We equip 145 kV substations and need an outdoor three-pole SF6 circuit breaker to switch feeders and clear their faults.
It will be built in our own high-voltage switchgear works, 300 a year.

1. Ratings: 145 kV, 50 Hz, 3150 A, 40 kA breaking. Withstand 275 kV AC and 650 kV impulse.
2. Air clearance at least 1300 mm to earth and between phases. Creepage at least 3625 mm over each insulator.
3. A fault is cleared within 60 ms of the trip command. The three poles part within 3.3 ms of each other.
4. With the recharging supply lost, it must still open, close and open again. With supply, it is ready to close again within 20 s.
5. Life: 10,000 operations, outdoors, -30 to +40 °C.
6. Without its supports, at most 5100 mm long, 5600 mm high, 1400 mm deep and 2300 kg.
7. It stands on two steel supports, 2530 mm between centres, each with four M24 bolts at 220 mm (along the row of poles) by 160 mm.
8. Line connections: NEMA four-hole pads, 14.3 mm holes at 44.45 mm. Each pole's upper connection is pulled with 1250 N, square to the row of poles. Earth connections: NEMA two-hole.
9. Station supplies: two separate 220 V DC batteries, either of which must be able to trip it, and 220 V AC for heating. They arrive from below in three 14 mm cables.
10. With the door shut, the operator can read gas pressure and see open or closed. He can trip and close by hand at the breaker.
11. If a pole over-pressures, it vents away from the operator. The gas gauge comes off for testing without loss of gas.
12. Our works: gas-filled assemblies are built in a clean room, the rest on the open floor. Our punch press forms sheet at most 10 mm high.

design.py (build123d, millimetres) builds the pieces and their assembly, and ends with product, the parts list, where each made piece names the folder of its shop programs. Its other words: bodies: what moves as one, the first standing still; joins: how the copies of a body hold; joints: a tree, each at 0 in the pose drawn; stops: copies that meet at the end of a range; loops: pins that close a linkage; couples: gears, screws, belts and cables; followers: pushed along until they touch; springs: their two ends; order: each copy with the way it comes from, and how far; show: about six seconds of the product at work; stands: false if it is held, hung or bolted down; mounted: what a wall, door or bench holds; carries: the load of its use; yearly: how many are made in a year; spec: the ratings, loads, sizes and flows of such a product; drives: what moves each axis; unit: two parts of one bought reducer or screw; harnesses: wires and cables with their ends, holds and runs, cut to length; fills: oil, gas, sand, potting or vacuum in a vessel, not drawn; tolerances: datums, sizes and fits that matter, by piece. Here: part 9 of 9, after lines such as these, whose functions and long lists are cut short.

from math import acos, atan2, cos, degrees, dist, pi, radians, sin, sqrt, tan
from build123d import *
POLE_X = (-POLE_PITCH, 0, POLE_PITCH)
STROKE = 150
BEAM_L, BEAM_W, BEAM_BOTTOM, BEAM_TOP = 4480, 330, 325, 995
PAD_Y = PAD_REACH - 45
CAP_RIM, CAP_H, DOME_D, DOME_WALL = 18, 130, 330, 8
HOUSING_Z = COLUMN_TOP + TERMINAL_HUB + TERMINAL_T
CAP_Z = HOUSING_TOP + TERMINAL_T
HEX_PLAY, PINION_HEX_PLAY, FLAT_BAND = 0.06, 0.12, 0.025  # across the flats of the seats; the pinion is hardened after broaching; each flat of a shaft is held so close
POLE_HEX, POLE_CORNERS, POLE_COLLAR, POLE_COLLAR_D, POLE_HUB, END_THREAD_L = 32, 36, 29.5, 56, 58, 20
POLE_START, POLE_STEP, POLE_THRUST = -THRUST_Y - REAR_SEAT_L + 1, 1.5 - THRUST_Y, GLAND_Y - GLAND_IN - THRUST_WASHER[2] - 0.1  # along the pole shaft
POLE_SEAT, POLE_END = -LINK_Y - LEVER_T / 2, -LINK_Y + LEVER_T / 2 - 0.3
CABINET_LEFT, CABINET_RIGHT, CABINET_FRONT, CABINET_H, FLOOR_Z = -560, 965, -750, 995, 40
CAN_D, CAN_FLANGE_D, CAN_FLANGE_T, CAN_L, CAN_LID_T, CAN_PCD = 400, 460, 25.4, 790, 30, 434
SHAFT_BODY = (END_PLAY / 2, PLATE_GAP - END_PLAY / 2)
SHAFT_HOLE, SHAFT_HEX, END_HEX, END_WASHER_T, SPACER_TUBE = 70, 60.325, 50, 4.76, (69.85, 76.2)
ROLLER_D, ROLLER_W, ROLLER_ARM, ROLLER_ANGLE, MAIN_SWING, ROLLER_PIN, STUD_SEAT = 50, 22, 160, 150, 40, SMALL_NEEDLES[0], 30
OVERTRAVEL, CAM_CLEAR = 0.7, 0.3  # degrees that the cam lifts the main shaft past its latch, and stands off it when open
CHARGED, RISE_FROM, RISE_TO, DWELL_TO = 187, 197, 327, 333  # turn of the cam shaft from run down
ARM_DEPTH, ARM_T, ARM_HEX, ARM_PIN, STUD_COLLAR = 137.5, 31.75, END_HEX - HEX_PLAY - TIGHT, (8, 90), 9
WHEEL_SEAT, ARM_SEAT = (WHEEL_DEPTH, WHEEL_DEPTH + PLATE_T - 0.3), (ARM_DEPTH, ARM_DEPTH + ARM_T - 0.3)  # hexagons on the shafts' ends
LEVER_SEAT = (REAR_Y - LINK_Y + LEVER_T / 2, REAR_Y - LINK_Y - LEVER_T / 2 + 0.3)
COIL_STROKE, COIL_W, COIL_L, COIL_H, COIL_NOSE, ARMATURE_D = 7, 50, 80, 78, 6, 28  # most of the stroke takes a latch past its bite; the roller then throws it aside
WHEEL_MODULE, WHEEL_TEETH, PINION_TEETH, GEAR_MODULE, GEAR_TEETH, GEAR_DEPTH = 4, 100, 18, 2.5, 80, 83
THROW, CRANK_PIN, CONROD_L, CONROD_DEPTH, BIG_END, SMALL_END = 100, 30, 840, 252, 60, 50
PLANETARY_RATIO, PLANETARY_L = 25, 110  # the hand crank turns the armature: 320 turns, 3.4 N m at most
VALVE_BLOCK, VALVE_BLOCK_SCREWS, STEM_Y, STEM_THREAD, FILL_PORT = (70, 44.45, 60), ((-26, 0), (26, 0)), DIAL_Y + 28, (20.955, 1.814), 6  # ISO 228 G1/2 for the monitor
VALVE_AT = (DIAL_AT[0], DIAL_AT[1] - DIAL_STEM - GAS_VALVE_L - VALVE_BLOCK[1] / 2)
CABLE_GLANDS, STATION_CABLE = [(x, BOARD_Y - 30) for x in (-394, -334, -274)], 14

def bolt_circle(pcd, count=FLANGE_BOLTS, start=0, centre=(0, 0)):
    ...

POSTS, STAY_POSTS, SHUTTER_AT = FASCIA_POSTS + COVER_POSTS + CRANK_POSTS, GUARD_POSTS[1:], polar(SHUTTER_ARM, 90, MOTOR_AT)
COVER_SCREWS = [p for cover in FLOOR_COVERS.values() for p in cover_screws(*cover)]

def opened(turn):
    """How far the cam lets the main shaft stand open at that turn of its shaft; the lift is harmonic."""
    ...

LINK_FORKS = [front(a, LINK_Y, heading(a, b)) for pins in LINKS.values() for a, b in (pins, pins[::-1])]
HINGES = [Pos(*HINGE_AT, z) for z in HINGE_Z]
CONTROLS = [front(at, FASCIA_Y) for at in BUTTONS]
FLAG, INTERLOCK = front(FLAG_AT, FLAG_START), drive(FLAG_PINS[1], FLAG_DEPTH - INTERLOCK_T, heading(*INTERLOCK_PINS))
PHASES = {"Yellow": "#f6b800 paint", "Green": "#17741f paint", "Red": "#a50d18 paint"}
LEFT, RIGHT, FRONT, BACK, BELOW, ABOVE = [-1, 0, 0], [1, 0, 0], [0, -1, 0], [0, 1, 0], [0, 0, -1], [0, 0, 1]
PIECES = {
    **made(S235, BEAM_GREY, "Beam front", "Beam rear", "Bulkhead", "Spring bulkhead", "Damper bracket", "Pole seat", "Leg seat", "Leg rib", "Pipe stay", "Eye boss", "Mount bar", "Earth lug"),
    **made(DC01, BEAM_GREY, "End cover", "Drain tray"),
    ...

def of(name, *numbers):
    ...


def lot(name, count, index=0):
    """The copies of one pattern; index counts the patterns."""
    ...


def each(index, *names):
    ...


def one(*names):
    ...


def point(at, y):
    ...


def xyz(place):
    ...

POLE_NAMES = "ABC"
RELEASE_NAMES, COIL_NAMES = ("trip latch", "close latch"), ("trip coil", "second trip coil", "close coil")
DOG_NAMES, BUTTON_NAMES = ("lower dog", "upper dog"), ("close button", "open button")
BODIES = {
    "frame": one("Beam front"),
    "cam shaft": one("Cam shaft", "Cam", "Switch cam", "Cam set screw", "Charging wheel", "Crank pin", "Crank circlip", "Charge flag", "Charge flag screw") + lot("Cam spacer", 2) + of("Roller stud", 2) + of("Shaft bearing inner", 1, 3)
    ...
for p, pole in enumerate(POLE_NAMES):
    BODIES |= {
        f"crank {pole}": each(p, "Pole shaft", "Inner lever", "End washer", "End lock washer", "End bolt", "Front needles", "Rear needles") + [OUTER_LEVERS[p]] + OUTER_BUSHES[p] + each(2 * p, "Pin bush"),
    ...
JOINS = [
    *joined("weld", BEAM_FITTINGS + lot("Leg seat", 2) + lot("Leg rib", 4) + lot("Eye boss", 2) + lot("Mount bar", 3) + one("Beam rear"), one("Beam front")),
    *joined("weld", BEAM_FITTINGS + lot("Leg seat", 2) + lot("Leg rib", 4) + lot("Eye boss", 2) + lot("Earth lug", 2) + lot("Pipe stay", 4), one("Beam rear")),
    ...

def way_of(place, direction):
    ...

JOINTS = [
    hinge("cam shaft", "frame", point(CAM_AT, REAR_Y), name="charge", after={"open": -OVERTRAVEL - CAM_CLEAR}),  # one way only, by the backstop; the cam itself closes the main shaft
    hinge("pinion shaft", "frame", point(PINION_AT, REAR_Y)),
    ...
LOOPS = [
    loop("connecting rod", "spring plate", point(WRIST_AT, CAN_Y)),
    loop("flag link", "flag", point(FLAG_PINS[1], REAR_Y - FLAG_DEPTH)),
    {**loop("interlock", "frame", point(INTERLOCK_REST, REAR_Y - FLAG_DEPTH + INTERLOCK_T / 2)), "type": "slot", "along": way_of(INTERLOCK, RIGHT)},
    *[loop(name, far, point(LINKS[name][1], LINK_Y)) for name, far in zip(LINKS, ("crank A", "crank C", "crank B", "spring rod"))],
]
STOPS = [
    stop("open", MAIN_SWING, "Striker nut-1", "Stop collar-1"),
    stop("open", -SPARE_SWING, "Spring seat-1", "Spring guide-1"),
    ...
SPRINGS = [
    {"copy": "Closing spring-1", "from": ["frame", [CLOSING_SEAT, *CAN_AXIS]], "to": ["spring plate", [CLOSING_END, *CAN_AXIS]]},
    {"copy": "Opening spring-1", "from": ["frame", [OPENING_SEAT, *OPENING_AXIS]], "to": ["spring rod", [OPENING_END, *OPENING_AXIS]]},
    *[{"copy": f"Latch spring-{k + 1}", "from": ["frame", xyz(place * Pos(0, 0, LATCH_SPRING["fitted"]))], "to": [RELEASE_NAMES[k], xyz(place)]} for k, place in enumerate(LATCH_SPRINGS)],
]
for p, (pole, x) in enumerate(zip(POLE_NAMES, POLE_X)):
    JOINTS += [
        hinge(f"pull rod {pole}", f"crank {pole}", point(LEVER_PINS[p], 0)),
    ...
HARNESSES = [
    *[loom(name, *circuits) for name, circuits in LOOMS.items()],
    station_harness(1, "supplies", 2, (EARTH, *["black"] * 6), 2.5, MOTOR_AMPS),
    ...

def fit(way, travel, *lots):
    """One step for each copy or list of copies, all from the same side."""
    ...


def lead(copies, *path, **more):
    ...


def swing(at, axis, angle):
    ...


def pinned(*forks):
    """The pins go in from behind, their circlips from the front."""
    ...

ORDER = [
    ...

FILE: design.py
    *lead("@spring link", (75, 0, 0), (0, 60, 0), (-BEAM_L, 0, 0), turn=swing(xyz(LINK_FORKS[6]), BACK, 5)),
    *lead(of("Clevis pin", 9, 10), (0, -44, 0), (0, 0, -150), (0, 130, 0), (0, 0, -400)),
    *fit(BACK, 10, *of("Pin circlip", 9, 10)),
    *pinned(7, 8, 11, 12, 13, 14),
    *lead("@left pipe", (0, 0, -15), (0, -40, 0), (-2400, 0, 0)),
    *lead("@right pipe", (0, 0, -15), (0, -40, 0), (2400, 0, 0)),
    *[step for k, x in enumerate((300, 100, -100, -350)) for copy in each(k, "Pipe clip", "Clip screw") for step in lead(copy, (0, 0, -30), (x, 0, 0), (0, 0, -400))],
    *lead("@beam pipe", (0, 0, -14), (0, 95, 0), (0, 0, -500)),
    *fit(FRONT, 60, "Pipe grommet-1", "Pipe coupling-1"),
    *fit(FRONT, 700, "Monitor pipe-1", "@flag spindle"),
    *lead("Interlock bar-1", way_of(INTERLOCK, (-55, 0, 0)), (0, -85, 0), (55, 0, 0), (0, -615, 0)),
    *fit(FRONT, 700, *one("Flag link", "Link screw", "Interlock screw"), "@controls", lot("Control plate screw", 4)),
    *lead("Flag pin-2", (0, 0, 200), (0, -400, 0)),
    *fit(FRONT, 700, "@hand trip", "@hand close"),
    *lead("@connecting rod", (0, -30, 0), (400, 0, 0)),
    *fit(FRONT, 15, *one("Crank circlip", "Charge flag", "Charge flag screw")),
    *fit(RIGHT, CAN_L, "Closing spring-1", "@spring plate", "Lock nut-9", "Lock nut-10", "@sealed cylinder"),
    *[step for k, rise in enumerate((400, -400)) for step in lead(lot("Cylinder screw", 3, k), (50, 0, 0), (0, 0, rise))],
    *fit(RIGHT, 70, "Cylinder lid-1", lot("Lid bolt", 6)),
    *[step for k, rise in enumerate((400, -400)) for step in lead(lot("Lid nut", 3, k), (-20, 0, 0), (0, 0, rise))],
    *fit(RIGHT, 30, "Lifting strap-2", "Strap bolt-3", "End cover-1", lot("End cover bolt", 4)),
    *lead("Strap nut-3", (-150, 0, 0), (0, -500, 0)),
    *fit(FRONT, 400, lot("Guard post", 4), "Drive guard-1", "Guard screw-1", lot("Fascia stay", len(STAY_POSTS)), lot("Fascia post", len(POSTS)), "Open flag-1", lot("Flag screw", 4)),
    *lead("@fascia", (0, -22, 0), (0, 0, 10), (0, -150, 0)),
    *lead("Foot bolt-1", (0, 0, 30), (-100, 0, 0), (0, -200, 0)),
    *lead(of("Foot bolt", 2, 3), (0, 0, 200), (0, -200, 0)),
    *lead("Closed flag-1", (0, 40, 0), (-260, 0, 0), (0, -200, 0)),
    *fit(FRONT, 20, lot("Closed flag screw", 2)),
    *lead(lot("Closed flag nut", 2), (0, 40, 0), (-260, 0, 0), (0, -200, 0)),
    *fit(FRONT, 50, lot("Fascia screw", 2), "Flag bush-1", lot("Trip bush", 2), "Trip handle-1", "Close handle-1", "@crank plate", lot("Fascia screw", 2, 1)),
    *lead(lot("Handle pin", 2), (0, 0, 30), (0, -100, 0)),
    *fit(FRONT, 50, "@drive cover", of("Fascia screw", *range(5, 10)), "Door gasket-1"),
    *fit(LEFT, 40, "Panel gasket-1", "@side panel", lot("Panel bolt", 4), "Lifting strap-1", lot("Strap bolt", 2), "End cover-2", lot("End cover bolt", 4, 1)),
    *lead(lot("Strap nut", 2), (150, 0, 0), (0, -500, 0)),
    *lead("@door", (0, 0, 40), (0, -100, 0), turn=swing(xyz(HINGES[0]), ABOVE, 30)),
    *fit(FRONT, 30, lot("Door dog", 2), lot("Wave washer", 2), lot("Dog screw", 2)),
    *lead("Middle floor cover-1", (0, 0, -30), (0, BEAM_W, 0)),
    *fit(BELOW, 60, lot("Tray post", 4), one("Left floor cover", "Right floor cover", "Drain tray"), lot("Cover screw", len(COVER_SCREWS)), lot("Tray bolt", 4)),
]

WHEEL_RATIO, GEAR_RATIO = WHEEL_TEETH / PINION_TEETH, GEAR_TEETH / PINION_TEETH
MOTOR_TORQUE, MOTOR_RPM, GEAR_EFFICIENCY, COIL_FORCE = 80, 53, 0.9, 400
CHARGE_TORQUE = round(MOTOR_TORQUE * WHEEL_RATIO * GEAR_RATIO * GEAR_EFFICIENCY)
TERMINAL_LOAD, GAS_BAR, POLE_LITRES = 1250, 5, 175  # static pull of the line; rated gauge pressure; gas room of a pole
MEAN_SPRING_FORCE, LATCH_TORQUE = 14300, 10000  # the closing spring at half its stroke; N mm that a latch takes under its roller and spring
LATCH_LIFT = 5  # degrees by the coil; the roller runs onto the nose after 2.1 and is past it after 4.6
UPPER_TERMINALS = one(*[f"{phase} terminal" for phase in PHASES])
CLOSING = [{"move": {"charge": turn, "open": opened(turn) - CAM_CLEAR, "close coil": COIL_STROKE if turn == RISE_FROM else 0},
            "seconds": 0.05, "steady": True} for turn in range(RISE_FROM, RISE_TO + 1, 10)]
HEXAGON_SEATS = {  # across flats, and from where to where along the shaft
    "Pole shaft": [(POLE_HEX - HEX_PLAY, (POLE_STEP, POLE_COLLAR)), (POLE_HEX - HEX_PLAY, (POLE_SEAT, POLE_END))],
    "Main shaft": [(SHAFT_HEX, SHAFT_BODY), (END_HEX - HEX_PLAY, LEVER_SEAT), (END_HEX - HEX_PLAY, (ARM_DEPTH, ARM_DEPTH + ARM_T / 2))],
    "Cam shaft": [(END_HEX - HEX_PLAY, WHEEL_SEAT)],
    "Pinion shaft": [(POLE_HEX - PINION_HEX_PLAY, WHEEL_SEAT)],
}
TOLERANCES = {shaft: {"general": "ISO 2768-mK", "features": [{"at": [*at, sum(ends) / 2], "place": FLAT_BAND} for across, ends in seats for at in bolt_circle(across, 6, 30)]}
              for shaft, seats in HEXAGON_SEATS.items()}

product = {
    "name": "Outdoor three-pole live-tank SF6 circuit breaker, 145 kV",
    "yearly": 300,
    "pieces": PIECES,
    "tolerances": TOLERANCES,
    "bodies": BODIES,
    "joins": JOINS,
    "joints": JOINTS,
    "loops": LOOPS,
    "stops": STOPS,
    "springs": SPRINGS,
    "couples": [
        {"follows": "pinion shaft", "drive": "charge", "ratio": -WHEEL_RATIO, "between": one("Charging pinion", "Charging wheel")},  # out of mesh in the wheel's gap, from 185 to 189 degrees
        {"follows": "motor", "drive": "pinion shaft", "ratio": -GEAR_RATIO, "between": one("Motor pinion", "Reduction gear")},  # only while it charges; in closing the shaft overruns
        {"follows": "armature", "drive": "motor", "ratio": PLANETARY_RATIO, "between": one("Motor armature", "Motor shaft"), "unit": True},
    ],
    "followers": [
        {"joint": "second trip coil", "between": ["Coil plunger-2", "Trip finger-1"], "toward": -1},
        {"joint": "trip latch", "between": ["Latch-1", "Coil plunger-1", "Coil plunger-2", "Roller-2"], "toward": -1},
        {"joint": "close latch", "between": ["Latch-2", "Coil plunger-3", "Close finger-1", "Roller-3"], "toward": -1},
        {"joint": "damper", "between": ["Damper rod-1", "Striker nut-1"], "toward": -1},
        {"joint": "limit switch", "between": ["Limit switch plunger-1", "Switch cam-1"], "toward": -1},
        {"joint": "crank switch", "between": ["Crank switch plunger-1", "Crank shutter-1"], "toward": -1},
    ],

    "drives": [
        {"joint": "charge", "by": one("Motor case", "Motor shaft"), "rated": CHARGE_TORQUE, "peak": 2 * CHARGE_TORQUE, "speed": round(6 * MOTOR_RPM / WHEEL_RATIO / GEAR_RATIO), "brake": False},
        *[{"joint": name, "by": each(k, "Release coil", "Coil plunger"), "rated": COIL_FORCE, "peak": COIL_FORCE, "speed": 2000, "brake": False} for k, name in enumerate(COIL_NAMES)],
    ],
    # Supplies, through the floor glands to the strips X1 to X3:
    #   control, 220 V DC 2.5 A from the station battery: F1, selector, buttons or remote commands, K2, K3 and S1 to the closing coil, counter and first trip coil
    #   second trip coil, 220 V DC 2.5 A from the station's other battery, fused there, in the third cable: K4, on a density contact of its own, and S1
    #   motor, 220 V DC 3.5 A from the station battery: F2 and K1, which the crank's shutter drops, and the limit switch when the spring is charged; its third contact signals that on X2
    #   heater, 220 V AC 0.5 A from the station's auxiliary board: F3 and B2
    # Motor, coils, limit switch and heater hang on the harness Drive; buttons, selector, crank switch and density monitor (alarm to X3, lock-out to K3 and K4) on Fascia.
    "harnesses": HARNESSES,
    "order": ORDER,
    "show": [
        {"move": dict.fromkeys(DOG_NAMES, 90), "seconds": 0.4},
        {"move": {"door": 110}, "seconds": 1.2},
        {"move": {"charge": CHARGED}, "seconds": 1.6, "steady": True},
        {"move": {"trip coil": COIL_STROKE}, "seconds": 0.2},
        {"move": {"open": MAIN_SWING}, "seconds": 0.8},
        {"move": {"trip coil": 0}, "seconds": 0.3},
        {"move": {"close coil": COIL_STROKE}, "seconds": 0.3},
        *CLOSING,
        {"move": {"charge": 360}, "seconds": 0.3},
        {"move": {"open": 0}, "seconds": 0.2},
    ],
    "stands": False,
    "mounted": lot("Leg seat", 2),
    "carries": [{"on": [terminal], "newtons": TERMINAL_LOAD, "way": BACK} for terminal in UPPER_TERMINALS],
    "fills": [{"in": housing, "of": "SF6 gas", "litres": POLE_LITRES} for housing in lot("Interrupter housing", 3)],
    "spec": {
        "volts": 145000, "amps": 3150, "hz": 50, "ka": 40, "bil_kv": 650, "watts_lost": 1200,  # 40 micro-ohm a pole
        "size": [BEAM_L, None, 5065],
        "grams": 1800000,
        "mates": [
            *[[terminal, "NEMA pad 4", [x, PAD_Y, CAP_Z], ABOVE] for terminal, x in zip(UPPER_TERMINALS, POLE_X)],
            *[[terminal, "NEMA pad 4", [x, PAD_Y, HOUSING_Z], ABOVE] for terminal, x in zip(lot("Lower terminal", 3), POLE_X)],
            ["Earth lug-1", "NEMA pad 2"], ["DIN rail-1", "DIN rail"], ["Miniature breaker-1", "DIN foot"],
            ["Cabinet floor-1", "gland hole M32", [*CABLE_GLANDS[0], FLOOR_Z], BELOW], ["Fascia-1", "22 mm hole", xyz(CONTROLS[0]), FRONT],
        ],
        "work": [
            {"drive": "charge", "by": "motor", "out": "spring plate", "travel": 2 * THROW, "newtons": MEAN_SPRING_FORCE, "rated": 1000 * CHARGE_TORQUE},
            *[{"drive": "open", "by": "spring", "out": f"contact {pole}", "travel": STROKE} for pole in POLE_NAMES],
            *[{"drive": coil, "by": "motor", "out": latch, "travel": LATCH_LIFT, "newtons": LATCH_TORQUE, "rated": COIL_FORCE} for coil, latch in zip(COIL_NAMES[::2], RELEASE_NAMES)],
        ],
        "flows": [{"of": "SF6 gas", "bar": GAS_BAR, "in": point(VALVE_AT, STEM_Y), "out": [x, 0, CAP_Z + CAP_H - 2 * DOME_WALL], "bore": FILL_PORT} for x in POLE_X],  # filling
        "loads": [{"in": porcelain_copy, "bar": GAS_BAR} for porcelain_copy in one("Support column", "Interrupter housing")],
    },
}
